Subject: Spraying helicopter for small fields

Hello,

We hire out crop-spraying crews. Many of our customers' fields are too small, wet or steep for a tractor, and knapsack spraying exposes the men to the chemical. We want an unmanned helicopter that sprays field crops under radio control, and we would take 100 a year.

It should carry 10 litres of spray, put it out within 10 minutes, and cover a strip at least 2.5 m wide. A crew does up to 30 loads a day at field edges without mains power. One filling of energy should last 20 minutes in the air.

Two people lift it in and out of a van, so keep it under 25 kg dry. With whatever comes off by hand tools removed, it must go into a bay 2.1 m long, 0.6 m wide and 0.8 m high.

It works in dust, spray mist and sun, at up to 35 °C, and lands on rough tracks. If the power fails in the air, the pilot must still be able to bring it down under control. We also need to stop it both by radio and by hand. Crews do the daily checks and change wearing parts themselves with ordinary tools.

We are aiming at a factory cost of 9,000 dollars each, with no more than 25,000 dollars of tooling for the whole machine.

The builder we have in mind has a general machine, sheet-metal and welding shop. It buys from the usual foundries, forges, laminators, plastics moulders, extruders, gear cutters, heat treaters and printing services.

Could you send us a design?

Regards,
Field operations

---

**What 10 litres asks of the rotor**

I take 23 kg dry, 10 kg of spray and just over 1 kg of fuel: 34 kg, or 334 N. A 2 m rotor sweeps 3.14 m², so its air leaves the disc at √(334 / (2 × 1.2 × 3.14)) = 6.7 m/s and ideal hover takes 2.2 kW. A small rotor does a little under 60 % as well, so I plan for 3.8 kW, which is 26 N m at 1,400 rpm.

A 1.6 m rotor would need a quarter more power. A 2.5 m rotor would push the tail back 250 mm, and the machine would outgrow the 2.1 m bay. Two metres stays.

**Petrol or packs**

Thirty loads at ten minutes each is 5 hours at 3.8 kW, or 19 kWh. At 0.18 kWh/kg that is over 100 kg of battery a day, with nowhere to charge it. I choose an 80 cc two-stroke flat twin of 5.6 kW. Two small lithium packs in the nose run the electronics, pump and starter, and balance the tail.

**One rotor and a tail**

Two counter-turning rotors on one mast would need no tail. The head is 87 mm high, though, and a second one on top of a 725 mm machine breaks the 0.8 m limit before any gap between the discs. One rotor it is. The tail shaft stands 1,255 mm behind the mast, which leaves 100 mm between the discs in plan.

**Getting from 9,200 to 1,400 rpm**

One gear pair of 6.57 to 1 with a 17-tooth pinion needs a wheel about 228 mm across, which would cut slots of about 215 mm through the side frames, 80 mm apart. I split the ratio, and the slots shrink to 122 mm: a toothed belt, 27 to 45, then a steel pinion of 17 teeth on an acetal gear of 67, module 2. In hover the gear's teeth carry 26 N m / 67 mm = 388 N. Over a face of 26 mm, with a form factor of 0.43, that is 17 MPa, and 24 MPa at the peak of 36 N m. Whether acetal lasts at that, running dry at 10 m/s, isn't shown: its heating and fatigue have to be worked out before release.

A centrifugal clutch lets the engine idle with the rotor still. A roller clutch in the main gear lets the rotor run on if the engine stops, which makes a controlled descent possible. It is rated at 90 N m; the engine's peak is 5.5 × 6.57 = 36 N m.

One fitted M5 bolt ties the clutch's inner sleeve to the 15 mm mast. Peak torque puts 36 / 0.015 = 2,400 N on each shear plane of 19.5 mm², or 123 MPa, in a class 12.9 bolt. The same bolt takes the lift into the sleeve, a shim and a long collar, which push against the upper bearing face to face. No set screw carries lift.

**The head and its servos**

At the 1,500 rpm limit a 360 g blade pulls 0.36 × 157² × 0.53 = 4.7 kN. A thrust bearing in each grip takes it, and an M8 fitted bolt holds the blade in double shear at 47 MPa.

A flybar with paddles steadies the rotor. Its rod runs through each paddle's centre of mass, 27.5 mm behind the nose, because a pull of about 0.8 kN off that line would bend a 5 mm rod.

At 12° of pitch each blade tries to flatten itself with roughly 0.36 × 0.02² × 157² × 0.2 = 0.7 N m. At a 40 mm lever that is 18 N a blade. Three servos carry the swashplate, each rated at 1.2 N m on a 15 mm arm, or 80 N.

**Driving the tail**

The tail must push 26 / 1.255 = 21 N in hover. A 12 × 1 aluminium tube drives it at up to 4,500 rpm. Held only at its ends, 1.12 m apart, the tube would whirl at about 1,500 rpm. Three bearings cut the spans to 345 mm and raise that to about 15,000.

The front bevel pinion has its own housing between the side frames, so a flexing boom cannot upset its mesh. For pitch, the two tail blades at 25° ask the slider for 2 × 0.012 × 0.0115² × 785² × 0.38 / 0.017 = 44 N, and I expect the horns of their grips to add about as much. That is slightly over the 80 N that the servo can hold for long, but well under its peak of 3.5 / 0.015 = 233 N, and full pitch lasts only moments.

**Tanks, atomisers and hoses**

Two tanks stand at the mast's station, one on each side, so the balance hardly moves as they empty. Fine hydraulic nozzles would clog at this low flow. Four spinning cones make the drops instead, about 430 and 845 mm from the middle, all inside the rotor's disc so that its downwash carries the spray into the crop. Each has a metering screw. A 2.5 L/min diaphragm pump feeds them through a strainer.

**Materials and processes at 100 a year**

The cost aim settles the large pieces:
- The side frames are 2 mm 7075 sheet, laser-cut, rather than carbon plate.
- The canopy is vacuum-formed ASA rather than hand-laid glass.
- The boxes and atomiser bodies are printed nylon, which needs no mould.
- The tanks are rotomoulded HDPE.

Blocks, plates and most head pieces are milled or turned aluminium; the mast, layshaft and tail shaft are alloy steel. The landing gear is bent and welded 304 tube, which stands the chemical. Each block or plate that holds bearings between the side frames sits on two shoulder screws a side, one in a reamed hole and one in a slot, so the spread of hole distances does not bind it.

Engine, mufflers, blades, servos, bevel gears, belt, bearings, pump, autopilot and radio are bought.

**Heat and wiring**

The mufflers run at about 300 °C close to the canopy's edge. Aluminised glass cloth lines the ASA there and folds round the edge. Leads from both equipment boxes meet in one connector block between the frames. Two guides under the engine plate keep the supply leads clear of the metal.

**Building and servicing it**

The left frame lies flat and takes engine, blocks, gears and mast; the right frame closes it. Landing gear, tail, head, boxes and spray gear follow. Four screws free the canopy. For a belt change the two front servos and the rear pair of canopy posts come out first; then the top plate lifts off, since its shafts are a sliding fit.

**Check against the brief**

- **10 litres:** the tanks hold it, but lift and mounts aren't shown. For the main rotor, hover takes 3.8 of the 5.3 kW that the engine's 36 N m give at 1,400 rpm; whether the rest covers tail, fan, gears and climb at 35 °C has to be worked out, as has the mounts' strength under 5 kg a side in a hard landing. Tanks 194 mm tall would hold about 4.9 litres each to the brim, 9.8 in all, so they stand 204 mm tall. That adds 2.14 × 1.24 × 0.1 = 0.27 litres, makes about 5.2 and leaves air above a 5-litre mark, which has yet to be drawn.
- **Emptied in 10 minutes:** to be tested. I expect 1.2 to 1.8 L/min.
- **Strip of 2.5 m:** to be tested; about 3 m expected.
- **20 minutes:** to be tested. At 3.8 kW and 0.8 L/kWh it burns about 1 litre, at the engine's full 5.6 kW 1.5, and the tank takes about 1.75 up to its side filler.
- **30 loads a day without mains power:** missed with one set of packs. Pump and atomisers draw 3 + 4 × 1 = 7 A, so the 16 Ah pack lasts 2.3 hours of spraying, or about 20 loads. Each machine therefore needs a second set and a third spray pack, which the parts list still lacks, and crews must bring them all charged. At the slowest flow that I expect, a load takes 10 / 1.2 = 8.3 minutes, so 30 loads take 7 × 30 × 8.3 / 60 = 29 Ah. The starter runs off the same packs: 30 starts, at 5 seconds and 60 A each, add 2.5 Ah. Drained to a fifth, two packs would give only 2 × 16 × 0.8 = 26 Ah, but three give 38. How long the flight pack lasts is to be tested.
- **25 kg dry:** to be tested. The budget was 19.9 kg; metal frames and larger packs bring my tally to about 23.
- **Bay:** met, at 2,000 × 516 × 725 mm at most, with main blades and spray arms off and the flybar turned fore and aft and held level. With the tail blades upright the length is 1,888 mm.
- **Landing without power:** the freewheel and collective pitch provide for it if the engine stops; to be tested in flight. If the flight pack fails, control is lost: a second supply for autopilot and servos must be added.
- **Stopping by radio:** met; the autopilot cuts the ignition.
- **Stopping by hand:** missed, since it is safe only while the engine idles and the rotor stands still. A switch on the rear box cuts ignition and servos, but it lies about 350 mm from the mast, under the blades. A second ignition switch must go on the end of a rod that comes off for the van and the canopy, running forward from the nose to an arm's length beyond the blade tips, so that nobody stoops into them; the rod's length, its shaking in flight and its effect on the balance have to be worked out.
- **Dust, mist and 35 °C:** to be tested. The boxes have gaskets. The lever bearings have shields and all other radial ball bearings seals, since open ones would let dust and mist into their grease.
- **Rough tracks:** to be tested, with drop tests of the skids.
- **Ordinary tools:** met for canopy, blades and packs. The belt needs no special tools either, but it is a longer job, with two servos to take out. Not shown for the main gear and crown gear, which go in before the right frame: their life, and a way for crews to change them, have to be worked out.
- **9,000 dollars and 25,000 of tooling:** not costed; suppliers' quotes are needed before release. Sheet frames, the formed canopy and printed boxes serve it.

Weak spots remain. Without struts I estimate the boom's first vertical mode at 23 to 25 Hz, close to the rotor's 23.3 Hz, and its 1,500 rpm limit is itself 25 Hz. Two struts of 4 mm 7075 sheet therefore run from the lower rear corners of the side frames to a clamp on the boom, 215 mm further back. They cost about 165 g with their clamp, and move the centre of gravity some 4 mm back. I estimate that they make the boom's end 2.1 to 2.8 times as stiff, which puts the mode between 23 × √2.1 = 33 Hz and 25 × √2.8 = 42 Hz, below the 2 × 23.3 = 47 Hz at which two blades shake the machine; the sideways mode has yet to be estimated, and a bump test, sideways as well as up and down, must still settle the governed speed. The canopy edge should stay near 60 °C, but that needs a temperature label on the first machine. Two data sockets are only glued into their box. There is no rotor brake, so crews must wait for the blades to stop. The atomisers' leads have no plug at the arms, so they must be drawn from the connector block whenever the arms come off. All three stay open: the sockets need nuts, the leads plugs, and the rotor a brake or a measured waiting time that you accept.

I have yet to put the outer stop switch and the second supply into the model that follows. Both hold up the machine's release, and no rotor should turn without the switch.

design.py (build123d, millimetres) builds the pieces and their assembly, and ends with product, the parts list, where each made piece names the folder of its shop programs. Its other words: bodies: what moves as one, the first standing still; joins: how the copies of a body hold; joints: a tree, each at 0 in the pose drawn; loops: pins that close a linkage; couples: gears, screws, belts and cables; cables: drawn only; order: each copy with the way it comes from, and how far; show: about six seconds of the product at work; carries: the load of its use; yearly: how many are made in a year; spec: the ratings, loads, sizes and flows of such a product; drives: what moves each axis; tools: tool points with their payload; balances: it walks, flies, swims or balances. Part 1 of 6:

FILE: design.py
"""Crop-spraying unmanned helicopter. x forward, y left, z up; the mast stands on x = 0 and the skids on z = 0."""

import math
from bisect import bisect
from functools import cache
from itertools import accumulate

from build123d import *


X, Y, Z = Vector(1, 0, 0), Vector(0, 1, 0), Vector(0, 0, 1)
SIDES = (-1, 1)  # right, left
PITCH = {2.5: 0.45, 3: 0.5, 4: 0.7, 5: 0.8, 6: 1, 8: 1.25, 10: 1.5}
CLEAR = {2.5: 2.9, 3: 3.4, 4: 4.5, 5: 5.5, 6: 6.6}
LEAD_IN, SLIT, PIN_HOLE = 0.5, 1.5, 2.98  # the last is reamed for a pressed dowel of 3
BEARINGS = {"MF74": (4, 7, 2.5), "685": (5, 11, 5), "688": (8, 16, 5), "F688": (8, 16, 5), "6800": (10, 19, 5), "6801": (12, 21, 5), "6901": (12, 24, 6), "6002": (15, 32, 9), "6806": (30, 42, 7)}
FLANGES = {"MF74": (8.2, 0.6), "F688": (18, 1.1)}
FITTED_D, FITTED_L, FITTED_SEAT = 5, 4, 3  # two shoulder screws a side hold each bearing carrier: one places it, in a reamed hole of the frame
FITTED_SLOT = (6, 5.02)  # the other levels it, in a milled slot that takes up the scatter of their distance

# Frame
FRAME_IN, FRAME_T = 40, 2  # half the gap between the side frames
FRAME_OUT = FRAME_IN + FRAME_T
FRAME_BOTTOM, FRAME_TOP = 274, 546
UPPER_BLOCK_Z, LOWER_BLOCK_Z, BLOCK_T, BLOCK_SCREW_X = 530, 370, 14, 13
GEAR_PLATE_Z, TOP_PLATE_Z, ENGINE_PLATE_Z, PLATE_T = 415, 492, 278, 12
GEAR_PLATE_SCREWS, TOP_PLATE_SCREWS, ENGINE_PLATE_SCREWS = (-12, 96), (70, 190), (175, 220)
GEAR_PLATE_MIDDLE = (sum(GEAR_PLATE_SCREWS) / 2, GEAR_PLATE_Z + PLATE_T / 2)  # a plain screw, which only clamps
TRAY_BAR_X, TRAY_BAR = (-435, -174), 12
NOSE_BAR_X, NOSE_BAR_Z = (297, 335), 410
POSTS, POST_Y, GROMMET_H = [(138, 498), (335, 428)], 99, 9.4
SPACERS = [(-300, 472), (-190, 490)]
IGNITION_HOLES, HARNESS_X = [(-60, 330), (20, 330)], range(-56, 17, 12)
FUSE_HOLES, LEAD_GUIDE_X, GUIDE_SCREW_Y, GUIDE_FOOT, LEADS_Z = [(279, 378), (297, 378)], (127, 222), (-3, 7), 4, 247

# Landing gear
TUBE_D, TUBE_WALL, RAIL_D, COPE_D = 16, 1, 10, 16.25
TRACK, LEG_X, LEG_LEAN, HOOP_Z, HOOP_BEND = 250, 143, 22, 262, 50
SKID_Z, SKID_REAR, SKID_KNEE, SKID_TIP, SKID_RISE, SKID_BEND = TUBE_D / 2, -250, 212, 82, 29, 40
RAIL_Z, LUG_SCREW_X, LUG_T, ARM_LUG_T = 159, 14, 3, 5
LUG_SCREW_Z = ENGINE_PLATE_Z + PLATE_T / 2

# Drive: belt 27 to 45, spur gears 17 to 67, bevel pairs 45 to 15 and 30 to 18
MODULE, GEAR_TEETH, PINION_TEETH, BACKLASH = 2, 67, 17, 0.12
GEAR_Z, GEAR_FACE, GEAR_WEB, GEAR_BOLT_R, GEAR_HUB_D, GEAR_WINDOW_R, MAGNET_R = 431, 26, (440, 448), 28.5, 46, 43, 57
MAGNET = (5, 10)  # thread and length; flush, it is tight against the end of the gear's thread
LAY_X = MODULE * (GEAR_TEETH + PINION_TEETH) / 2
BELT_PITCH, BELL_TEETH, PULLEY_TEETH, BELT_SPAN, BELT_WIDTH, BELT_BACK, BELT_Z = 5, 27, 45, 90.5, 25, 1.7, 461.5
PULLEY_Z, PULLEY_FLANGE, PULLEY_SCREW_R, PULLEY_SCREW_Z = 460, 1.5, 13, 485
IDLER_AT, IDLER_D, IDLER_Z, IDLER_SLIDE = (LAY_X + 46, -30), 32, (461, 488), 3  # on the slack side; its slot takes belts of 367.6 to 372.9
ENGINE_X, ENGINE_Z, CYLINDER_Z, CRANKCASE_TOP = LAY_X + BELT_SPAN, ENGINE_PLATE_Z + PLATE_T, 345, 382
ENGINE_BOLTS, ENGINE_SPIGOT, CRANK_SENSOR, RELAY_X = [(x, y) for x in (-25, 25) for y in (-20, 20)], 40, (-37, 23, CYLINDER_Z), -84
SHROUD_SCREWS = [(x, y) for x in (-34, 34) for y in (-58, 58)]
SHROUD_HALF, SHROUD_TOP, SHROUD_WALL, VOLUTE_R, VOLUTE_SHIFT, VOLUTE_TOP, FAN_EYE = (45, 124), 413, 1.6, 57, 5, 419, 76
BAFFLE_T, BAFFLE_Y, BAFFLE_DEEP, BAFFLE_NOTCH = 1.5, (45, 102), 60, (13, 7.5)  # the notch clears the exhaust flange: half its width, the depth where it starts
SHROUD_Z = CRANKCASE_TOP + BAFFLE_T
MUFFLER_X, MUFFLER_Y, MUFFLER_L, MUFFLER_SIDES, MUFFLER_SCREW_Z = 46, 70, 45, (46, 86), (322, 368)
FAN_Z, FAN_FLOOR, FAN_TOP, FAN_D, FAN_BLADES, SHOE_Z, SHOE_D, SHOE_T, SHOE_BOLT_R = 386, 390.5, 416, 102, 10, 434, 54, 14, 13
SHOE_TOP, SHOE_GAP, SHOE_SWEEP = SHOE_Z + SHOE_T, 0.2, (-165, -15)
KEY_W, KEY_L, SHAFT_D = 4, 16, 12  # DIN 6885 key on a 12 shaft
KEYWAY = SHAFT_D / 2 + 1.8
JOURNAL_D, SLIP_D = SHAFT_D + 0.01, SHAFT_D - 0.01  # k6; g6, so that the top plate lifts off for a change of belt
MAST_D, MAST_TOP, CROWN_PIN_Z, SLEEVE_BOLT_Z, HUB_BOLT_Z, MAST_BOLT_D = 15, 658, 390, 468.5, 644, 5
COLLAR_SCREW_Z, MAST_FLAT, COLLAR_BORE, COLLAR_FOOT_D = 6.5, 7, MAST_D + 0.02, 21
COLLAR_SHIM_T = 0.5  # DIN 988 shims 15 x 21, picked at assembly to leave the mast 0.05 of end play at most
SPRAG_Z, SPRAG, SPRAG_PRESS, SPRAG_FLOAT, THRUST_WASHER_T = 430, (30, 37, 30), 0.04, 0.1, 2  # roller clutch HFL3030
SENSOR_ANGLE = -22

# Servos of the standard case: pocket 40.5 x 20.5, holes 48 x 10
SERVO_HOLES, SERVO_FLANGE, WHEEL_FACE, WHEEL_R = [(x, y) for x in (-14, 34) for y in (-5, 5)], 2.5, 18, 15
FRONT_SERVO, REAR_SERVO, THROTTLE_SERVO = (45, 520), (-114, 512), (240, 452)
ELEVATOR_X, ELEVATOR_D, CARB_LEVER_Y = -59, 6, -15.5
BALL_D, BALL_STAND, BALL_TOP, END_LENGTH, END_THREAD = 8, 6, 4.5, 15, 6.5  # M3 ball ends
PIVOT_D, PIVOT_L, LEVER_T, SHORT_LINK = 4, 6, 5.8, 24
LEVER_SHIM, LEVER_FLOAT = 0.4, 0.1  # the screw draws up on its shoulder, and leaves the bearings free
LEVER_GAP = LEVER_SHIM + LEVER_FLOAT + FLANGES["MF74"][1]  # between a lever on ball bearings and the face that carries it
LEVER_PIVOT_L = LEVER_T + 2 * LEVER_GAP

# Swashplate and rotor head, in the rotor's own frame: x along a blade, y along the flybar
AZIMUTH, BLADE_PITCH = 60, 5
SWASH_Z, SWASH_REAR, SWASH_FRONT, INNER_BALL_R, INNER_BALL_RISE = 578, -44, (30, 56), 33, 13
SWASH_PIVOT_Z = SWASH_Z + INNER_BALL_RISE
WASHOUT_Z, WASHOUT_HALF, WASHOUT_ROD_X, GUIDE_PIN_X = SWASH_PIVOT_Z + SHORT_LINK, 13, -22, 11.5
BLADE_Z, HUB_BOTTOM, HUB_TOP, HUB_HALF, HUB_END, NECK_HALF, DAMPER_SEAT = 667, 634, 721, 13, 29, 9, 19
GRIP_START, GRIP_SHOULDER, GRIP_FORK, BLADE_BOLT_X, GRIP_END, GRIP_D, FORK_D, GRIP_FLAT, GRIP_SIDE = 31, (37, 53), 82, 104, 120, 36, 40, 18, 16.5
THRUST_T, SHIM_T, ARM_SCREW_X, MIXER_Y, MIXER_BALL_X = 7.5, 2, (40, 50), 27, (-12, 20)
SPINDLE_END = GRIP_SHOULDER[1] + THRUST_T + SHIM_T + BEARINGS["6901"][2]
ROTOR_R, CHORD, BLADE_T, ROOT_T, ROOT_BUSH_D, BUSH_FLANGE, BLADE_HOLE = 1000, 70, 10, 16, 14, 1, 8
FLYBAR_Z, FLYBAR_D, FLYBAR_END, SEESAW_END, SEESAW_BALL_Y, FLYBAR_BALL_X = 709, 5, 380, 19, 40, -26
PADDLE_R, PADDLE_CHORD, PADDLE_INSERT_X, PADDLE_INSERT = (340, 500), 64, 30, (8, 18)
PADDLE_NOSE = 27.5  # ahead of the flybar, whose axis runs through the paddle's centre of mass, so that the pull doesn't bend it

# Tail
BOOM_Z, BOOM_D, BOOM_WALL, BOOM_FRONT, BOOM_REAR, TAIL_X = 413, 48, 1, -132, -1215, -1255
BOOM_BORE = BOOM_D - 2 * BOOM_WALL
STRUT_FOOT, STRUT_X, STRUT_LOW, STRUT_T = (-435, 300), -650, -26, 4  # the struts lift the boom's first mode clear of the rotor's speed
STRUT = Vector(STRUT_X - STRUT_FOOT[0], 0, BOOM_Z + STRUT_LOW - STRUT_FOOT[1])
CARRIER_D, BOOM_SEAT, SPIGOT_D = BOOM_BORE - 0.4, BOOM_BORE + 0.2, BOOM_BORE + 0.17  # the carriers enter the smallest bore of the drawn tube; its rear end is honed for the tail case
BOOM_CLAMP_X, CLAMP_SCREW_X, CLAMP_SCREW_Z, CLAMP_PINCH_Y, CLAMP_TOP = (-435, -144), 6.5, 383, 34.5, 34
CARRIER_X, CASE_SCREW_X, DRIVE_D, DRIVE_TUBE_D = (-175, -520, -865), -1190, 8, 12
PINION_BACK, HOUSING_L, HOUSING_SCREW_X = -47, 26, (-54, -68)
HOUSING_FRONT = PINION_BACK - FLANGES["F688"][1]
PINION_SHAFT, INPUT_SHAFT = (24, 42, HOUSING_L + FLANGES["F688"][1] - HOUSING_FRONT), (7, 17.5, 44)  # from the gears' apex to the shaft's end, its pin and its collar
COLLAR_L, HEX, HEX_L, COUPLING_L, COUPLING_LIP, COUPLING_PIN, COUPLING_GAP = 3, 6, 14, 20, 2, 15.5, 1
PLUG_IN = COLLAR_L + COUPLING_GAP + COUPLING_LIP
DRIVE_ENDS = (TAIL_X + INPUT_SHAFT[2] + PLUG_IN, -PINION_SHAFT[2] - PLUG_IN)
COVER_SCREWS, CASE_Y, CASE_HALF, CASE_BEARING_X, CASE_SPIGOT, CASE_NECK = [(-16, 0), (29, -13), (29, 13)], (-25, 24), 21, 24, 32, 41.5
CASE_ROOM, FAR_SEAT, SPACER_L = 17, 16.03, 29.4  # y of the gear room's floor; the left bearing is glued, and takes reverse thrust through the spacer
COVER_PINS, RETAINER_R = [(-15, 8), (30, 0)], 10.3
GREASE_PORT, GREASE_PORT_D = (INPUT_SHAFT[1], CASE_Y[1], 0), 6  # in line with the input gear's pin: an anvil backs the hub through it while the pin is pressed
TAIL_HUB_Y, SLIDER_Y, TAIL_PIN_Y, TAIL_R, TAIL_CHORD, TAIL_BLADE_T, TAIL_ROOT_T, TAIL_AZIMUTH, TAIL_PITCH = 78, 35, -21, 155, 42, 5, 6, 60, 5  # in a flare the guard touches before the blades
TAIL_BOLT_X, TAIL_BALL, TAIL_BEARING_X, TAIL_GRIP_HALF, TAIL_BUSH_D, YOKE_BORE = 44, (22, 17), 13, (9.5, 10), 7, 9.97
TAIL_THRUST_X, TAIL_STUB_END = TAIL_BEARING_X + 10.5, TAIL_BEARING_X + 15.5
CRANK_ARM, CRANK_IN, SLIDER_EAR, TAIL_SERVO = 25, CASE_HALF + LEVER_GAP, 20, (-1162, 365)
YOKE_Z, YOKE_FOOT = TAIL_HUB_Y - SHORT_LINK - SLIDER_Y, 7.5
SLIDER_BORE, YOKE_CLOSURE = DRIVE_D + 0.03, 0.03  # under the pressed yoke the sleeve is bored wider, by as much as the yoke closes it
SERVO_CLAMP_X = (TAIL_SERVO[0] - 14, TAIL_SERVO[0] + 34)
TAIL_SERVO_Y = SLIDER_Y - CRANK_ARM - BALL_STAND - WHEEL_FACE
GUARD_D, GUARD_BEND, GUARD_CLAMP_X, GUARD_TOP_X, GUARD_LOW, GUARD_HIGH = 8, 30, -848, -1205, -47, 32
GUARD = [(-838, BOOM_Z + GUARD_LOW), (-914, BOOM_Z + GUARD_LOW), (-1119, 192), (-1327, BOOM_Z + GUARD_HIGH), (-1198, BOOM_Z + GUARD_HIGH)]
ANTENNA_X, ANTENNA_Z, ANTENNA_FOOT = -1046, 492, 38
ANTENNA_POST = ANTENNA_Z - BOOM_Z - ANTENNA_FOOT - 2

# Boxes under the boom
TRAY_T, BOX_WALL, LID_RIB, LID_SKIRT, LID_BOSS, ISOLATOR_H = 2, 2.5, 8, 10, 10.6, 26
GASKET_T, LID_STOP, LID_STOP_D = 3, 2.2, 5.4  # the stops let the lid squeeze its gasket by 27 %
AVIONICS_X, AVIONICS_BOX, SPRAY_X, SPRAY_BOX = -341, (120, 160, 80), -215, (62, 150, 102)
ISOLATORS = [(x, y) for x in (-36, 36) for y in (-66, 66)]
SPRAY_FEET, SPRAY_PORTS = [(20 * s, 60 * s) for s in SIDES], [(-SPRAY_BOX[0] / 2, y, SPRAY_BOX[2] - 17) for y in (-45, 0, 45)]
BREATHER_AT, BREATHER_D = (-5, -SPRAY_BOX[1] / 2, 41), 6
BOARD_SIZE, BOARD_HOLES = (96, 56), [(x, y) for x in (-43, 43) for y in (-23, 23)]
PILOT_AT, PILOT_HOLES, BOSS_TOP = (0, -32), [(x, y) for x in (-43, 43) for y in (-17, 17)], 10
RADIO_AT, SOCKETS, CABLE_PORT_Z, CABLE_PORTS_Y = (20, 52), [(-36, 56), (-14, 56)], 62, (-20, 0, 20)

# The packs lie in the nose, where they bring the centre of gravity under the mast
NOSE_TRAY, NOSE_TRAY_Z, PACK_STRAP_X = ((288, 522), FRAME_IN - 0.2, 12), NOSE_BAR_Z - TRAY_BAR / 2, (402, 496)  # along x, half its width, its turned-down edges
SPRAY_PACK_X, SPRAY_PACK, FLIGHT_PACK_X, FLIGHT_PACK = 350, (173, 74, 36), 384, (135, 60, 24)

# Spray system
TANK, TANK_WALL, TANK_CORNER, TANK_EDGE, TANK_Y, NECK_D, NECK_OUT, NECK_H = (220, 130, 204), 3, 22, 10, 165, 55, 12, 16
TANK_Z = RAIL_Z + RAIL_D / 2 + TRAY_T
OUTLET_Y, STRAP_Y, STRAP_W, STRAP_T, TRAY_SCREW_X = 140, 118, 12, 1, 121
STRAP_EDGE, STRAP_HEEL = 0.3, 1.5  # the straps are of round-edged strip; the inside radius at their feet
STRAP_PLAY, TANK_PAD_T, FOAM = 1.5, 4, 1.5  # the straps press through foam, whose free thickness is FOAM times the fitted one
FUEL_X, FUEL_TANK, FUEL_NECK, FUEL_STRAP_Z, FUEL_PAD_T = -14, (182, 50, 248), (-24, 244), 330, 3
FUEL_STRAP_X = FUEL_TANK[0] / 2 + 11
PUMP_X, PUMP_HOLES = -10, [(x, y) for x in (-26, 26) for y in (-20, 20)]
ARM_ROOT, ARM_RISE, ARM_LENGTH, ARM_SOCKET, ARM_HUB_L, ARM_BOLTS, ARM_PIN = (208, 166), 4, 612, 28, 56, (7, 18), 37
ARM_BOLT_HOLE, ARM_BOLT_SLOT = 4, (4.6, 4.02)  # reamed for the plain shanks of fitted bolts; the lug takes the outer bolt in a slot
ARM_SLOT = ARM_LUG_T + 0.2  # takes the thickest plate; the bolts draw its cheeks onto the lug
ATOMISERS = [(212, 1, 138), (630, -1, 108)]  # along the arm, ahead of it or behind, drop to the cone's tip
CROSS_PINCH_X, METER_AT, METER_NOSE = -14, (0, -13.5, -53), 3.6
METER_INSERT, ELBOW_INSERT = (5, 6.4, 8), (10, 12, 12.7)  # heat-set inserts: thread, hole, length
STEM_D, STEM_OFFSET, CUP_TOP, CUP_LEAN, MOTOR_Z, MOTOR_SCREW_R, HOUSING_TOP, STEM_TOP = 12, 18, (55, 108), 30, 46, 8.5, 92, 150
MOTOR_FLOOR, SKIRT_Z, DISC_BORE = MOTOR_Z - 5, 33, 3.1  # the skirt ends above the rim that throws the drops

HOSE_D, SUCTION_D, LEAD_D, ARM_TIES, BOOM_TIES, SUPPLY_PLUG = 6, 10, 3, (300, 403, 506), (-960, -480), Vector(-185, -70, 226)
FLIGHT_PLUG, SPRAY_PLUG, FILTER_PORT, COCK_L = Vector(361, 22, 419.5), Vector(328, 31, 380), (17, 14), 22

# Canopy: x, bottom, top, half width, fullness of the section; the widths
CANOPY_WALL, CANOPY_SEAM, LINER_T, TAPE_W = 1.6, 0.15, 0.8, 25
CANOPY_ROWS = [(-90, 385, 580, 88, 3), (0, 380, 586, 96, 3), (100, 380, 588, 104, 3), (195, 345, 593, 109, 2.8), (255, 316, 583, 111, 2.6), (335, 305, 556, 106, 2.5),
               (414, 312, 519, 94, 2.4), (493, 325, 472, 73, 2.3), (533, 336, 444, 57, 2.2), (560, 347, 423, 41, 2.1), (580, 362, 405, 24, 2), (590, 379, 392, 7, 2)]
CANOPY_EDGE = [(295, 260), (289, 322, 40), (274, 368, 60), (246, 398, 120), (197, 430, 200), (138, 455, 200), (69, 473, 150), (20, 476, 4), (18, 488, 5),
               (-33, 507, 150), (-78, 535, 9), (-24, 558, 200), (56, 576, 200), (88, 581, 9.5), (88, 620)]
VENTS, VENT_W, VENT_R = [(150, 238, 88), (150, 244, 71), (148, 230, 53)], 9, 4.2
SCOOP, SCOOP_FLOOR = (283, 290, 74), 62
HEAT_SHIELD, SHIELD_IN = [(205, 295), (370, 295), (370, 350), (275, 465), (205, 465)], 25  # its side view, and how far from the seam it ends
SHIELD_HEM, SHIELD_LAP = 5, 10  # on the outside it laps over the trimmed edge, and past the scoop
SHIELD_ROOM = 0.3  # the fold leaves room for the paint, and for the formed wall's scatter on the side away from the tool


def facing(at, z, x=None):
    """A place whose z axis points along z."""
    return Plane(at, x_dir=x, z_dir=z).location


def polar(r, angle, z=0):
    return Vector(r * math.cos(math.radians(angle)), r * math.sin(math.radians(angle)), z)


def block(x, y, z, mode=Mode.ADD):
    with Locations((sum(x) / 2, sum(y) / 2, sum(z) / 2)):
        Box(abs(x[1] - x[0]), abs(y[1] - y[0]), abs(z[1] - z[0]), mode=mode)


def boss(at, along, d, length, mode=Mode.ADD):
    """A cylinder from at, or from each of a list of points."""
    with Locations(*[facing(p, along) for p in (at if isinstance(at, list) else [at])]):
        Cylinder(d / 2, length, align=(Align.CENTER, Align.CENTER, Align.MIN), mode=mode)


def cone(at, along, d0, d1, length, mode=Mode.ADD):
    with Locations(facing(at, along)):
        Cone(d0 / 2, d1 / 2, length, align=(Align.CENTER, Align.CENTER, Align.MIN), mode=mode)


def hole(at, along, d, depth):
    boss(at, along, d, depth, Mode.SUBTRACT)


def tapped(at, along, d, depth):
    """A blind thread, with its core hole two pitches deeper."""
    hole(at, along, d, depth)
    hole(at, along, d - PITCH[d], depth + 2 * PITCH[d])


def seat(at, along, d, depth):
    """A bore with a lead-in."""
    hole(at, along, d, depth)
    cone(at, along, d + 2 * LEAD_IN, d, LEAD_IN, Mode.SUBTRACT)


def outline(points, r=0):
    """A polygon whose corners are rounded by r, or by their own third number."""
    with BuildSketch() as sketch:
        corners = [p[:2] for p in points]
        clockwise = sum(a[0] * b[1] - a[1] * b[0] for a, b in zip(corners, corners[1:] + corners[:1])) < 0
        Polygon(*(corners[::-1] if clockwise else corners), align=None)
        for p in points:
            if radius := p[2] if len(p) > 2 else r:
                fillet(sketch.vertices().sort_by_distance((p[0], p[1], 0))[0], radius)
    return sketch.sketch


def rectangle(x, y, r=0):
    return outline([(x[0], y[0]), (x[1], y[0]), (x[1], y[1]), (x[0], y[1])], r)


def prism(sketch, axis, start, end, mode=Mode.ADD):
    """Extrudes a sketch in (y, z) along X, in (x, z) along Y, or in (x, y) along Z."""
    plane = Plane.YZ.offset(start) if axis is X else Plane.XZ.offset(-start) if axis is Y else Plane.XY.offset(start)
    extrude(plane * sketch, amount=end - start, dir=axis, mode=mode)


def stepped(steps, end, lead=LEAD_IN, bore=False):
    """The (d, z) profile of steps (d, from z) up to end, each standing edge chamfered; outside, or as a bore."""
    out, points = (1 if bore else -1), []
    for k, (d, z) in enumerate(steps):
        top = steps[k + 1][1] if k + 1 < len(steps) else end
        proud = [not 0 <= j < len(steps) or out * (steps[j][0] - d) > 2 * lead + 0.3 for j in (k - 1, k + 1)]
        points += [(d + 2 * out * lead, z), (d, z + lead)] if proud[0] and d and lead else [(d, z)]
        points += [(d, top - lead), (d + 2 * out * lead, top)] if proud[1] and d and lead else [(d, top)]
    return points


def turned(outside, inside=None, place=Location(), mode=Mode.ADD):
    """Revolves (d, z) profiles about the z axis of place."""
    inside = inside or [(0, outside[0][1]), (0, outside[-1][1])]
    points = list(dict.fromkeys((d / 2, z) for d, z in outside + inside[::-1]))
    revolve(place * (Plane.XZ * outline(points)), Axis.Z.located(place), mode=mode)


def ring(d, outer, z0, z1, lead=0.3):
    turned(stepped([(outer, z0)], z1, lead), stepped([(d, z0)], z1, lead, bore=True))


def hexagon(across_flats):
    return outline([tuple(polar(across_flats / math.sqrt(3), 60 * k))[:2] for k in range(6)])


ALONG_X, ALONG_Y = facing((0, 0, 0), X, Y), facing((0, 0, 0), Y, Z)


# ---------------------------------------------------------------- standard parts

@cache
def cap_screw(d, length):
    head, key = {2.5: (4.5, 2), 3: (5.5, 2.5), 4: (7, 3), 5: (8.5, 4), 6: (10, 5), 8: (13, 6)}[d]
    with BuildPart() as part:
        turned([(0.78 * d, -length), (d, 0.11 * d - length), (d, 0), (head, 0), (head, 0.9 * d), (0.9 * head, d)])
        prism(hexagon(key), Z, 0.45 * d, d, Mode.SUBTRACT)
    return part.part


@cache
def fitted_bolt(d, length, shank):
    """A socket screw whose plain shank is ground 0.02 under size."""
    blank = cap_screw(d, length)
    with BuildPart() as part:
        add(blank)
        turned([(d + 1, -shank), (d + 1, 0)], [(d - 0.02, -shank), (d - 0.02, 0)], mode=Mode.SUBTRACT)
    return part.part


@cache
def button_screw(d, length):
    head, key = {3: (5.7, 2), 4: (7.6, 2.5)}[d]
    with BuildPart() as part:
        turned([(0.78 * d, -length), (d, 0.11 * d - length), (d, 0), (head, 0), (head, 0.08 * d), (0.88 * head, 0.26 * d), (0.48 * head, 0.55 * d)])
        prism(hexagon(key), Z, 0.2 * d, d, Mode.SUBTRACT)
    return part.part


@cache
def countersunk_screw(d, length):
    with BuildPart() as part:
        turned([(0.78 * d, -length), (d, 0.11 * d - length), (d, -0.62 * d), (2.24 * d, 0)])
        prism(hexagon(2), Z, -0.4 * d, 0, Mode.SUBTRACT)
    return part.part


@cache
def set_screw(d, length):
    with BuildPart() as part:
        turned([(0.78 * d, -length), (d, 0.11 * d - length), (d, 0)])
        prism(hexagon(d / 2), Z, -d / 2, 0, Mode.SUBTRACT)
    return part.part


@cache
def tapping_screw(length):
    with BuildPart() as part:
        turned([(0.6, -length), (2.9, 2.3 - length), (2.9, 0), (5.5, 0), (5.5, 1.4), (3.6, 2.4)])
        block((-1.4, 1.4), (-0.3, 0.3), (1.2, 2.4), Mode.SUBTRACT)
        block((-0.3, 0.3), (-1.4, 1.4), (1.2, 2.4), Mode.SUBTRACT)
    return part.part


@cache
def shoulder_screw(length, d=PIVOT_D - 0.03):
    with BuildPart() as part:
        turned([(2.3, -length - 4.5), (3, -length - 4.1), (3, -length), (d, -length), (d, 0), (7, 0), (7, 2.7), (6.4, 3)])
        prism(hexagon(2), Z, 1, 3, Mode.SUBTRACT)
    return part.part


@cache
def fitted_screw():
    with BuildPart() as part:
        turned([(3.1, -12), (4, -11.5), (4, -FITTED_L), (FITTED_D - 0.02, -FITTED_L), (FITTED_D - 0.02, 0), (8, 0), (8, 1.8), (7, 2.4)])
        prism(hexagon(2.5), Z, 0.4, 2.4, Mode.SUBTRACT)
    return part.part


@cache
def nut(d, nylon=True):
    """With a nylon insert, or else a thin one."""
    flats, high, over_all = {4: (7, 3.2, 5), 5: (8, 4.7, 6.2), 6: (10, 5.2, 7), 8: (13, 6.8, 9.2)}[d] if nylon else {5: (8, 2.5, 2.5), 12: (18, 6, 6)}[d]
    with BuildPart() as part:
        prism(hexagon(flats), Z, 0, high)
        if nylon:
            cone((0, 0, high), Z, 0.94 * flats, 0.8 * flats, over_all - high)
        hole((0, 0, 0), Z, d, over_all)
    return part.part


@cache
def insert(d, seat, length):
    """Brass; its knurl, 0.7 over the hole that it is melted into, is left out"""
    with BuildPart() as part:
        ring(d, seat + 0.05, -length, 0, 0)
    return part.part


@cache
def washer(d, outer, thick, lead=0):
    with BuildPart() as part:
        ring(d, outer, 0, thick, lead)
    return part.part


@cache
def o_ring(bore, cord):
    with BuildPart() as part:
        Torus((bore + cord) / 2, cord / 2)
    return part.part


@cache
def dowel(d, length, lead=0.3):
    with BuildPart() as part:
        turned(stepped([(d, 0)], length, lead))
    return part.part


@cache
def bearing(name, outer):
    """One of its rings; a flange lies at the top. The balls are a ridge on the inner ring"""
    d, outside, width = BEARINGS[name]
    split, lead = d + 0.28 * (outside - d), min(0.3, (outside - d) / 20)
    balls = split + 1.2
    track = lambda land, play: [(land, 0), (land, 0.3 * width - play), (balls + 2 * play, 0.3 * width - play), (balls + 2 * play, 0.7 * width + play), (land, 0.7 * width + play), (land, width)]
    skin = stepped([(outside, 0)], width, lead)
    if name in FLANGES:
        flange, thick = FLANGES[name]
        skin[2:] = [(outside, width - thick), (flange, width - thick), (flange, width)]
    with BuildPart() as part:
        if outer:
            turned(skin, track(split + 0.6, 0.03))
        else:
            turned(track(split, 0), stepped([(d, 0)], width, lead, bore=True))
    return part.part


@cache
def make_shaft_key():
    with BuildPart() as part:
        with BuildSketch(Plane.YZ):
            SlotOverall(KEY_L, KEY_W, rotation=90)
        extrude(amount=KEY_W)
    return part.part


@cache
def make_e_clip():
    with BuildPart() as part:
        ring(5, 11, 0, 0.7, 0)
        prism(outline([(0, 0), (6, -4.5), (6, 4.5)]), Z, 0, 0.7, Mode.SUBTRACT)
    return part.part


@cache
def make_flanged_bush():
    with BuildPart() as part:
        turned([(7.6, -4), (8, -3.6), (8, 0), (12, 0), (12, 1)], [(ELEVATOR_D + 0.04, -4), (ELEVATOR_D + 0.04, 1)])
    return part.part


@cache
def make_link_ball():
    with BuildPart() as part:
        Sphere(BALL_D / 2)
        boss((0, 0, -BALL_STAND), Z, 4.6, BALL_STAND + BALL_TOP)
        hole((0, 0, -BALL_STAND), Z, 3.1, BALL_STAND + BALL_TOP)
    return part.part


@cache
def make_link_end():
    with BuildPart() as part:
        Cylinder(5.75, 4)
        cone((4.5, 0, 0), X, 3.8, 5.5, 3)
        boss((7.5, 0, 0), X, 5.5, END_LENGTH - 7.5)
        Sphere(BALL_D / 2 + 0.03, rotation=(0, 0, 90), mode=Mode.SUBTRACT)
        hole((END_LENGTH, 0, 0), -X, 3, END_THREAD + 1.5)
    return part.part


@cache
def make_swash_ball(outer):
    """Spherical bearing 15 x 26: its race, or its ball."""
    with BuildPart() as part:
        if outer:
            ring(MAST_D, 26, -4.5, 4.5)
            Sphere(11.03, mode=Mode.SUBTRACT)
        else:
            ring(MAST_D + 0.05, 26, -6, 6)
            Sphere(11, mode=Mode.INTERSECT)
    return part.part


@cache
def bevel_gear(module, teeth, mate, face, bore, hub, back, pin):
    """A straight bevel gear with its apex at the origin, its hub toward +z and a tooth on +x; the smaller of a pair has the longer addendum."""
    angle, reach, shift = math.atan2(teeth, mate), module * math.hypot(teeth, mate) / 2, math.copysign(0.3, mate - teeth)
    base = math.asin(math.sin(angle) * math.cos(math.radians(20)))
    tip, root = angle + math.atan((1 + shift) * module / reach), angle - math.atan((1.25 - shift) * module / reach)
    involute = lambda a: math.acos(math.cos(a) / math.cos(base)) / math.sin(base) - math.acos(math.tan(base) / math.tan(a)) if a > base else 0
    half = lambda a: (math.pi / 2 + 2 * shift * math.tan(math.radians(20)) - BACKLASH / module) / teeth + involute(angle) - involute(a)
    flank = [root - 0.3 * module / reach, *(root + (tip - root) * k / 3 for k in (1, 2, 3))]
    rays = [polar(math.sin(a), math.degrees(s * half(a)), math.cos(a)) for s in SIDES for a in flank[::-s]]
    toe, heel = ([ray * (r / ray.dot(polar(math.sin(angle), 0, math.cos(angle)))) for ray in rays] for r in (reach - face, reach))
    walls = [[toe[k - 1], toe[k], heel[k], heel[k - 1]] for k in range(len(rays))]
    tooth = Solid(Shell([Face(Wire.make_polygon(corners)) for corners in (toe[::-1], heel, *walls)])).fix()
    on_cone = lambda r, a: (2 * r / math.cos(a - angle) * math.sin(a), r / math.cos(a - angle) * math.cos(a))
    inner, rim = on_cone(reach - face - 0.2, root), on_cone(reach + 0.3, root - 1.2 * module / reach)
    with BuildPart() as part:
        turned([inner, on_cone(reach + 0.3, root), rim, (hub, rim[1]), (hub, back - 1.5), (bore + 2.4, back - 1.5), (bore + 2.4, back)], stepped([(bore, inner[1])], back, 0.3, bore=True))
        hole((0, -hub, pin[1]), Y, pin[0], 2 * hub)
        add([tooth.rotate(Axis.Z, 360 * k / teeth) for k in range(teeth)])
    return part.part


def pulley_d(teeth):
    """5M: the pitch line lies 0.57 outside the teeth."""
    return round(teeth * BELT_PITCH / math.pi - 1.14, 2)


def toothed_rim(teeth, z0, z1):
    r = pulley_d(teeth) / 2
    groove = outline([(r - 2.2, -1.3, 1.2), (r + 0.2, -1.8, 0), (r + 0.2, 1.8, 0), (r - 2.2, 1.3, 1.2)])
    with BuildSketch() as face:
        Circle(r)
        with PolarLocations(0, teeth):
            add(groove, mode=Mode.SUBTRACT)
    prism(face.sketch, Z, z0, z1)


@cache
def make_pulley():
    """Its flange is on top and that of the bell's pulley below, so that the belt goes on from above."""
    top = TOP_PLATE_Z - 2
    with BuildPart() as part:
        toothed_rim(PULLEY_TEETH, PULLEY_Z, top - PULLEY_FLANGE)
        boss((0, 0, top), -Z, 75, PULLEY_FLANGE)
        boss((0, 0, top), Z, 20, 1)
        for z0, z1 in ((PULLEY_Z, PULLEY_Z + 13), (top - 13, top)):
            turned([(60, z0), (60, z1)], [(22, z0), (22, z1)], mode=Mode.SUBTRACT)
        hole((0, 0, PULLEY_Z), Z, SHAFT_D, 40)
        block((0, KEYWAY), (-KEY_W / 2, KEY_W / 2), (PULLEY_Z, TOP_PLATE_Z), Mode.SUBTRACT)
    return part.part


@cache
def make_bell_pulley():
    top = TOP_PLATE_Z - 1
    with BuildPart() as part:
        toothed_rim(BELL_TEETH, PULLEY_Z + PULLEY_FLANGE, top)
        boss((0, 0, PULLEY_Z), Z, 48, PULLEY_FLANGE)
        hole((0, 0, PULLEY_Z), Z, SHAFT_D, top - PULLEY_Z)
        for k in range(4):
            hole(polar(PULLEY_SCREW_R, 90 * k, PULLEY_Z), Z, CLEAR[4], top - PULLEY_Z)
            hole(polar(PULLEY_SCREW_R, 90 * k, PULLEY_SCREW_Z), Z, 7.5, top - PULLEY_SCREW_Z)
    return part.part


def wrap(circles, thick, width):
    """A band that runs anticlockwise round circles (x, y, r); one with a negative r presses on its back."""
    for grow, mode in ((thick, Mode.ADD), (0, Mode.SUBTRACT)):
        runs = []
        for (x0, y0, r0), (x1, y1, r1) in zip(circles, circles[1:] + circles[:1]):
            a = math.degrees(math.atan2(y1 - y0, x1 - x0) - math.acos((r0 - r1) / math.hypot(x1 - x0, y1 - y0)))
            runs.append((Vector(x0, y0) + polar(r0 + grow, a), Vector(x1, y1) + polar(r1 + grow, a)))
        with BuildSketch() as face:
            with BuildLine():
                for (start, end), (onward, _) in zip(runs, runs[1:] + runs[:1]):
                    Line(start, end)
                    TangentArc(end, onward, tangent=end - start)
            make_face()
        extrude(face.sketch, amount=width, dir=Z, mode=mode)


@cache
def make_belt():
    """Its back; the teeth are left out"""
    idler = (IDLER_AT[0] - LAY_X, IDLER_AT[1], -IDLER_D / 2 - BELT_BACK - 0.02)
    with BuildPart() as part:
        wrap([(0, 0, pulley_d(PULLEY_TEETH) / 2 + 0.02), idler, (BELT_SPAN, 0, pulley_d(BELL_TEETH) / 2 + 0.02)], BELT_BACK, BELT_WIDTH)
    return part.part


@cache
def make_cable_tie(d, span):
    with BuildPart() as part:
        wrap([(0, 0, d / 2), (span, 0, LEAD_D / 2)], 1, 4)
        block((-d / 2 - 4, -d / 2 - 0.5), (-2.5, 2.5), (-0.5, 4.5))
    return part.part


# ---------------------------------------------------------------- bought units

@cache
def make_servo():
    with BuildPart() as part:
        prism(rectangle((-10, 30), (-10, 10), 2.5), Z, -27, 10)
        prism(rectangle((-17, 37), (-9.5, 9.5), 1.5), Z, 0, SERVO_FLANGE)
        boss((0, 0, 10), Z, 14, 2)
        for x, y in SERVO_HOLES:
            hole((x, y, 0), Z, CLEAR[3], SERVO_FLANGE)
        hole((0, 0, 0), Z, 6.06, 12)
        hole((0, 0, 1), Z, 12, 3.1)
    return part.part


@cache
def make_servo_output():
    with BuildPart() as part:
        turned([(11, 1.05), (11, 4.05), (6, 4.05), (6, 15.7), (5.4, 16)])
        hole((0, 0, 16), -Z, 3, 6)
    return part.part


@cache
def make_servo_wheel(arm=False):
    with BuildPart() as part:
        if arm:
            prism(outline([(-5, -5, 4.5), (5, -5, 4.5), (3.5, WHEEL_R + 4, 3), (-3.5, WHEEL_R + 4, 3)]), Z, 14, WHEEL_FACE)
        else:
            boss((0, 0, 14), Z, 40, WHEEL_FACE - 14)
        boss((0, 0, 12.5), Z, 9, 2)
        hole((0, 0, 12.5), Z, 6, 3.5)
        hole((0, 0, 16), Z, CLEAR[3], 2)
        for a in (90,) if arm else (0, 90, 180, 270):
            hole(polar(WHEEL_R, a, 14), Z, 3, 4)
    return part.part


@cache
def engine_cylinder():
    """The left one: finned barrel, head, plug and exhaust flange."""
    bolts = [(x, 109, CYLINDER_Z + z) for x in (-24, 24) for z in (-22, 22)]
    with BuildPart(mode=Mode.PRIVATE) as head:
        prism(rectangle((-44, 44), (CYLINDER_Z - 37, CYLINDER_Z + 36), 12), Y, 103, 109)
        prism(Sketch([rectangle((x - 1.2, x + 1.2), (108, 125 - abs(x) // 6)).face() for x in range(-36, 37, 8)]), Z, CYLINDER_Z - 31, CYLINDER_Z + 30)
        hole(bolts, Y, 13, 17)
        hole((0, 109, CYLINDER_Z), Y, 21, 17)
        boss(bolts, Y, 9, 6)
        turned([(16, 109), (16, 121), (11, 121), (11, 147)], place=Pos(0, 0, CYLINDER_Z) * ALONG_Y)
    with BuildPart(mode=Mode.PRIVATE) as barrel:
        fin = rectangle((-42, 42), (CYLINDER_Z - 36, CYLINDER_Z + 35), 10)
        extrude([(Plane.XZ.offset(-y) * fin).face() for y in range(45, 101, 8)], amount=2.5, dir=Y)
        boss((0, 30, CYLINDER_Z), Y, 54, 74)
        block((20, MUFFLER_X), (MUFFLER_Y - 12, MUFFLER_Y + 12), (MUFFLER_SCREW_Z[0] - 7, MUFFLER_SCREW_Z[1] + 7))
        hole((MUFFLER_X, MUFFLER_Y, CYLINDER_Z), -X, 18, 22)
        hole([(MUFFLER_X, MUFFLER_Y, z) for z in MUFFLER_SCREW_Z], -X, 5, 14)
        pads = [(x, y, CRANKCASE_TOP) for x, y in SHROUD_SCREWS if y > 0]
        boss(pads, -Z, 12, 16)
        hole(pads, -Z, 4, 11)
        add(head.part)
    return barrel.part


@cache
def make_engine():
    """An 80 cc flat twin, its crank upright on the origin, with starter, starter relay and carburettor."""
    carb_x, cylinder = THROTTLE_SERVO[0] - ENGINE_X, engine_cylinder()
    with BuildPart() as part:
        prism(rectangle((-37, 37), (-36, 36), 12), Z, ENGINE_Z, CRANKCASE_TOP)
        boss((-55, 0, ENGINE_Z + 8), Z, 34, 70)
        block((-55, -30), (-15, 15), (ENGINE_Z + 2, ENGINE_Z + 20))
        block((RELAY_X, RELAY_X + 16), (-12, 12), (ENGINE_Z + 4, ENGINE_Z + 32))
        boss((0, 0, ENGINE_Z), -Z, ENGINE_SPIGOT - 0.02, 4)
        hole(CRANK_SENSOR, X, 6, 15)
        block((36, carb_x + 16), (-10, 10), (CYLINDER_Z - 18, CYLINDER_Z + 18))
        turned([(19, carb_x + 16), (19, carb_x + 26), (44, carb_x + 26), (44, carb_x + 48)], place=Pos(0, 0, CYLINDER_Z) * ALONG_X)
        boss((carb_x, 0, CYLINDER_Z - 18), -Z, 7, 14)
        hole((carb_x, 0, CYLINDER_Z - 32), Z, 4, 18)
        hole((carb_x, -10, CYLINDER_Z), Y, 5.06, 17)
        hole((carb_x, 2, CYLINDER_Z), Y, 10, 3.1)
        hole((0, 0, ENGINE_Z + 15), Z, 17.06, 90)
        hole((0, 0, CYLINDER_Z - 20), Z, 56, 40.1)
        hole([(x, y, ENGINE_Z) for x, y in ENGINE_BOLTS], Z, 6, 16)
        add([cylinder, cylinder.mirror(Plane.XZ)])
    return part.part


@cache
def make_crankshaft():
    with BuildPart() as part:
        turned([(17, ENGINE_Z + 16), (17, CYLINDER_Z - 19.95), (54, CYLINDER_Z - 19.95), (54, CYLINDER_Z + 20.05), (17, CYLINDER_Z + 20.05), (17, FAN_Z),
                (SHAFT_D - 0.02, FAN_Z), (SHAFT_D - 0.02, FAN_Z + 23), (SHAFT_D - 1, FAN_Z + 23.5)])
        add(Pos(SHAFT_D / 2 - 2.5, 0, FAN_Z + 12) * make_shaft_key(), mode=Mode.SUBTRACT)
        hole((0, 0, FAN_Z + 23.5), -Z, 6, 14)
    return part.part


@cache
def make_throttle_lever():
    with BuildPart() as part:
        prism(rectangle((-5, WHEEL_R + 4.5), (-4.5, 4.5), 4), Y, CARB_LEVER_Y, -10.05)
        boss((0, -10.05, 0), Y, 5, 16)
        boss((0, 2.05, 0), Y, 9, 3)
        hole((WHEEL_R, CARB_LEVER_Y, 0), Y, 3, 6)
    return part.part


@cache
def make_muffler(side):
    start = ENGINE_X + MUFFLER_X
    pipe = (Vector(52, side * 72, 0)).normalized()
    with BuildPart() as part:
        prism(rectangle((start + 4, start + MUFFLER_L), sorted(side * y for y in MUFFLER_SIDES), 7), Z, 294, 392)
        block((start, start + 5), (side * (MUFFLER_Y - 12), side * (MUFFLER_Y + 12)), (MUFFLER_SCREW_Z[0] - 7, MUFFLER_SCREW_Z[1] + 7))
        boss((start + 22, side * 72.5, 307), pipe, 24, 99)
        hole((start + 22, side * 72.5, 307), pipe, 21, 99)
        hole((start + 26, side * 67, 300), Z, 26, 86)
        hole((start, side * MUFFLER_Y, CYLINDER_Z), X, 18, 20)
        for z in MUFFLER_SCREW_Z:
            boss((start, side * MUFFLER_Y, z), X, 12, MUFFLER_L)
            hole((start, side * MUFFLER_Y, z), X, CLEAR[5], MUFFLER_L)
            hole((start + MUFFLER_L - 12, side * MUFFLER_SIDES[1], z), Y * -side, 8, 2)
    return part.part


@cache
def make_ignition():
    (x0, z), (x1, _) = IGNITION_HOLES
    with BuildPart() as part:
        prism(rectangle((x0 - 6, x1 + 6), (z - 22, z + 22), 4), Y, 0, 3)
        prism(rectangle((x0 + 7, x1 - 7), (z - 22, z + 22), 4), Y, 3, 26)
        for x in (x0, x1):
            hole((x, 0, z), Y, CLEAR[4], 3)
    return part.part


@cache
def make_harness_block():
    """Keyed sockets: those of the looms on its face, those of the branches above and below."""
    (x0, z), (x1, _) = IGNITION_HOLES
    with BuildPart() as part:
        prism(rectangle((x0 - 8, x1 + 8), (z - 11, z + 11), 3), Y, -20, 0)
        hole([(x, 0, z) for x in (x0, x1)], -Y, 4, 10)
        hole([(x, -20, z) for x in HARNESS_X], Y, 8, 4)
        for s in SIDES:
            hole([(x, -10, z + 11 * s) for x in HARNESS_X], Z * -s, 6, 4)
    return part.part


@cache
def make_fuse_block():
    """The pack's lead enters in front; the two fused leads leave below."""
    (x0, z), (x1, _) = FUSE_HOLES
    with BuildPart() as part:
        prism(rectangle((x0 - 7, x1 + 7), (z - 10, z + 10), 2), Y, -16, 0)
        hole([(x, 0, z) for x in (x0, x1)], -Y, 4, 10)
    return part.part


@cache
def make_speed_sensor():
    with BuildPart() as part:
        boss((0, 0, 0), Z, 6, PLATE_T + 2.5)
        prism(hexagon(10), Z, -3, 0)
        boss((0, 0, -3), -Z, 6, 9)
    return part.part


@cache
def make_grommet():
    with BuildPart() as part:
        turned([(8.8, 0), (8.8, 2), (11.5, 4.2), (11.5, 5), (9, 5), (9, GROMMET_H - 2), (13, GROMMET_H - 2), (12, GROMMET_H)], [(4.2, 0), (4.2, GROMMET_H)])
    return part.part


@cache
def make_cable_grommet():
    """Its thin membrane, which seals on the lead and grips it, is left out"""
    with BuildPart() as part:
        turned([(14, -1.5), (14, 0), (11.9, 0), (11.9, BOX_WALL), (14, BOX_WALL), (14, BOX_WALL + 1.5)], [(9, -1.5), (9, BOX_WALL + 1.5)])
    return part.part


@cache
def make_stem_bung():
    with BuildPart() as part:
        turned([(6.4, -7), (7.4, -6), (7.4, 0), (10, 0), (9, 2)], [(LEAD_D, -7), (LEAD_D, 2)])
    return part.part

@cache
def make_antenna():
    with BuildPart() as part:
        with BuildSketch(Plane.XZ):
            Ellipse(38, 15)
            Rectangle(38, 15, align=Align.MIN, mode=Mode.INTERSECT)
            Rectangle(38, 3, align=(Align.MIN, Align.MAX))
        revolve(axis=Axis.Z)
        hole((0, 0, -3), Z, 6, 10)
    return part.part


@cache
def make_compass():
    with BuildPart() as part:
        prism(rectangle((14, 36), (ANTENNA_FOOT - 9, ANTENNA_FOOT + 34), 3), Y, -7, 7)
        prism(rectangle((-8, 16), (-7, 7), 2), Z, ANTENNA_FOOT, ANTENNA_FOOT + 2)
        hole((0, 0, ANTENNA_FOOT), Z, CLEAR[6], 2)
    return part.part


@cache
def make_isolator():
    """Two bars joined by loops of wire rope."""
    with BuildPart() as part:
        for z in (0, ISOLATOR_H - 6):
            block((-20, 20), (-5, 5), (z, z + 6))
        for x in (-15, -7, 7, 15):
            turned(stepped([(ISOLATOR_H - 3.6, -1.2)], 1.2, 0.7), stepped([(ISOLATOR_H - 8.4, -1.2)], 1.2, 0.7, bore=True), facing((x, 0, ISOLATOR_H / 2), X, Z))
        hole((0, 0, 0), Z, 4, ISOLATOR_H)
    return part.part


@cache
def make_autopilot():
    with BuildPart() as part:
        prism(rectangle((-47, 47), (-22, 22), 4), Z, 0, 3)
        prism(rectangle((-38, 38), (-22, 22), 4), Z, 3, 18)
        for k in range(8):
            block((-33 + 7 * k, -28 + 7 * k), (10, 19), (12, 18), Mode.SUBTRACT)
        for x, y in PILOT_HOLES:
            hole((x, y, 0), Z, CLEAR[3], 3)
    return part.part


@cache
def make_radio():
    """Hangs on its aerial socket, which passes through the wall along z."""
    with BuildPart() as part:
        prism(rectangle((-20, 20), (-14, 14), 3), Z, -14, 0)
        boss((0, 0, 0), Z, 6, 10)
    return part.part


@cache
def make_aerial():
    with BuildPart() as part:
        boss((0, 0, 0), Z, 10, 22)
        hole((0, 0, 0), Z, 6, 9)
        cone((0, 0, 16), -Y, 9, 7, 146)
    return part.part


@cache
def make_switch():
    """Its bush passes through a wall whose outside is z = 0."""
    with BuildPart() as part:
        boss((0, 0, -BOX_WALL), Z, 12, BOX_WALL + 8)
        block((-14.5, 14.5), (-9.5, 9.5), (-BOX_WALL - 18, -BOX_WALL))
        cone((0, 0, 8), Z, 4.5, 6, 16)
    return part.part


@cache
def make_socket():
    with BuildPart() as part:
        turned([(11, -BOX_WALL - 9), (11, -BOX_WALL), (12, -BOX_WALL), (12, 5)])
        prism(hexagon(15), Z, 0, 1.6)
        hole((0, 0, 5), -Z, 9, 6)
    return part.part


@cache
def make_breather():
    with BuildPart() as part:
        turned([(BREATHER_D - 1, -BOX_WALL - 2), (BREATHER_D, -BOX_WALL - 1), (BREATHER_D, 0), (10, 0), (10, 2), (7, 3)])
        hole((0, 0, -BOX_WALL - 2), Z, 3, BOX_WALL + 3.8)
        hole((-5, 0, 1), X, 1, 10)
    return part.part


@cache
def make_pack(length, width, thick):
    with BuildPart() as part:
        prism(rectangle((-width / 2, width / 2), (0, thick), 3), X, 0, length)
        block((0, 5), (-6, 6), (thick - 10, thick - 5), Mode.SUBTRACT)  # the balancing socket
    return part.part


@cache
def make_pack_strap():
    """It goes round the lower pack, the tray's edges and the upper pack."""
    _, half, lip = NOSE_TRAY
    side = [(SPRAY_PACK[1] / 2 - 3, 3 - TRAY_T - SPRAY_PACK[2]), (half - 3, -TRAY_T - lip), (half - 3, -3.7), (FLIGHT_PACK[1] / 2 - 3, FLIGHT_PACK[2] - 3)]
    with BuildPart() as part:
        for grow, mode in ((4.2, Mode.ADD), (3, Mode.SUBTRACT)):
            with BuildSketch(mode=Mode.PRIVATE) as face:
                add(outline(side + [(-y, z) for y, z in side[::-1]]))
                offset(amount=grow)
            prism(face.sketch, X, -10, 10, mode)
    return part.part


@cache
def make_pad(length, width, thick):
    with BuildPart() as part:
        prism(rectangle((-length / 2, length / 2), (-width / 2, width / 2), 3), Z, 0, thick)
    return part.part


@cache
def make_supply_plug():
    with BuildPart() as part:
        prism(outline([(-4, -8), (4, -8), (4, 5), (2, 8), (-2, 8), (-4, 5)]), X, -14, 14)
        for s in SIDES:
            hole((14 * s, 0, 0), X * -s, 6.4, 8)
    return part.part


@cache
def make_screw_cap(thread, outer, high, ribs):
    """A wide one has its thread in a collar under its skirt."""
    with BuildPart() as part:
        turned([(outer, 0), (outer, high - 3), (outer - 6, high), (0.3 * outer, high + 1), (0.24 * outer, high + 0.06 * outer)], [(thread, 0), (thread, high - 3), (0, high - 3), (0, high + 0.06 * outer)])
        if outer > thread + 20:
            turned([(outer - 4, 0), (outer - 4, high - 4), (outer - 8, high - 2)], [(thread + 5, 0), (thread + 5, high - 1.5)], mode=Mode.SUBTRACT)
        for k in range(ribs):
            boss(polar(outer / 2 - 0.5, 360 * k / ribs), Z, 4, high - 4)
    return part.part


@cache
def make_weld_neck(d, high):
    """A threaded filler neck; its flange lies on the tank's wall at z = 0."""
    with BuildPart() as part:
        turned([(d - 6.1, -TANK_WALL), (d - 6.1, 0), (d + 5, 0), (d + 5, 1.6), (d, 1.6), (d, high)], [(d - 10, -TANK_WALL), (d - 10, 2), (d - 6, 4), (d - 6, high)])
    return part.part


@cache
def make_weld_fitting(dip):
    """A spin-weld hose tail, with a dip tube if that is not 0; its flange lies on the tank's wall at z = 0."""
    tube = [(6.5, -dip), (6.5, -TANK_WALL)] if dip else []
    with BuildPart() as part:
        turned([*tube, (9.9, -TANK_WALL), (9.9, 0), (18, 0), (18, 2), (7, 2), (7, 18), (7.8, 18), (6.4, 22)], [(4.5, -max(dip, TANK_WALL)), (4.5, 22)])
    return part.part


@cache
def make_pump():
    """Hangs by its foot from z = 0; its head has a port forward and one aft."""
    with BuildPart() as part:
        prism(rectangle((-32, 32), (-26, 26), 5), Z, -6, 0)
        block((-12, 12), (-24, 24), (-20, -6))
        boss((0, -35, -38), Y, 46, 95)
        prism(rectangle((-26, 26), (-64, -12), 9), Y, -72, -35)
        for s in SIDES:
            boss((26 * s, -55, -38), X * s, 18, 6)
            hole((32 * s, -55, -38), X * -s, 10, 14)
        hole((-32, -55, -38), X, 6, 64)
        for x, y in PUMP_HOLES:
            hole((x, y, 0), -Z, 4, 6)
    return part.part


@cache
def make_distributor():
    """It screws into the pump's outlet, and has its push-in sockets along y."""
    with BuildPart() as part:
        turned([(10, -9), (10, 0), (16, 0), (16, 32), (12, 34)], [(6, -9), (6, 30), (0, 30), (0, 34)])
        for z in (10, 24):
            boss((0, -20, z), Y, 11, 40)
            hole((0, -20, z), Y, 4.5, 40)
            for s in SIDES:
                hole((0, s * 20, z), Y * -s, HOSE_D, 10)
    return part.part


@cache
def make_filter():
    """Its head screws into the pump's inlet and takes a cock on each side; the ribbed bowl screws off with the mesh, and drains the tanks."""
    y, z = FILTER_PORT
    with BuildPart() as part:
        turned([(10, -9), (10, 0), (26, 0), (26, 25), (23, 25), (23, 26), (25, 26), (25, 42), (21, 44)])
        boss([polar(12, 45 * k, 27) for k in range(8)], Z, 3, 13)
        boss((0, -y, z), Y, 16, 2 * y)
        turned([(6, -9), (6, 3), (18, 3), (18, 41)], mode=Mode.SUBTRACT)
        hole((0, -y, z), Y, 10, 2 * y)
    return part.part


@cache
def make_tank_cock():
    """Open, with its lever along the flow; ball and lever are one with the body"""
    with BuildPart() as part:
        turned([(10, -7), (10, 0), (15, 0), (15, COCK_L - 2), (7, COCK_L - 2), (7, COCK_L + 10), (7.8, COCK_L + 10), (6.4, COCK_L + 14)])
        prism(hexagon(16), Z, 0, 5)
        boss((0, 0, 11), -X, 7, 12)
        prism(rectangle((-3, 3), (5, 23), 2.5), X, -15, -11)
        hole((0, 0, -7), Z, 4.5, COCK_L + 21)
    return part.part


@cache
def make_level_sensor():
    with BuildPart() as part:
        turned([(2, -10), (9.9, -6), (9.9, 0), (18, 0), (18, 2), (11, 2), (11, 14)])
    return part.part


@cache
def make_elbow():
    with BuildPart() as part:
        boss((0, 0, -5), Z, 10, 5)
        prism(hexagon(14), Z, 0, 6)
        boss((0, 0, 6), Z, 14, 24)
        boss((0, 0, 23), Y, 12, 22)
        hole((0, 0, -5), Z, 5, 30)
        hole((0, 0, 23), Y, 6, 22)
    return part.part
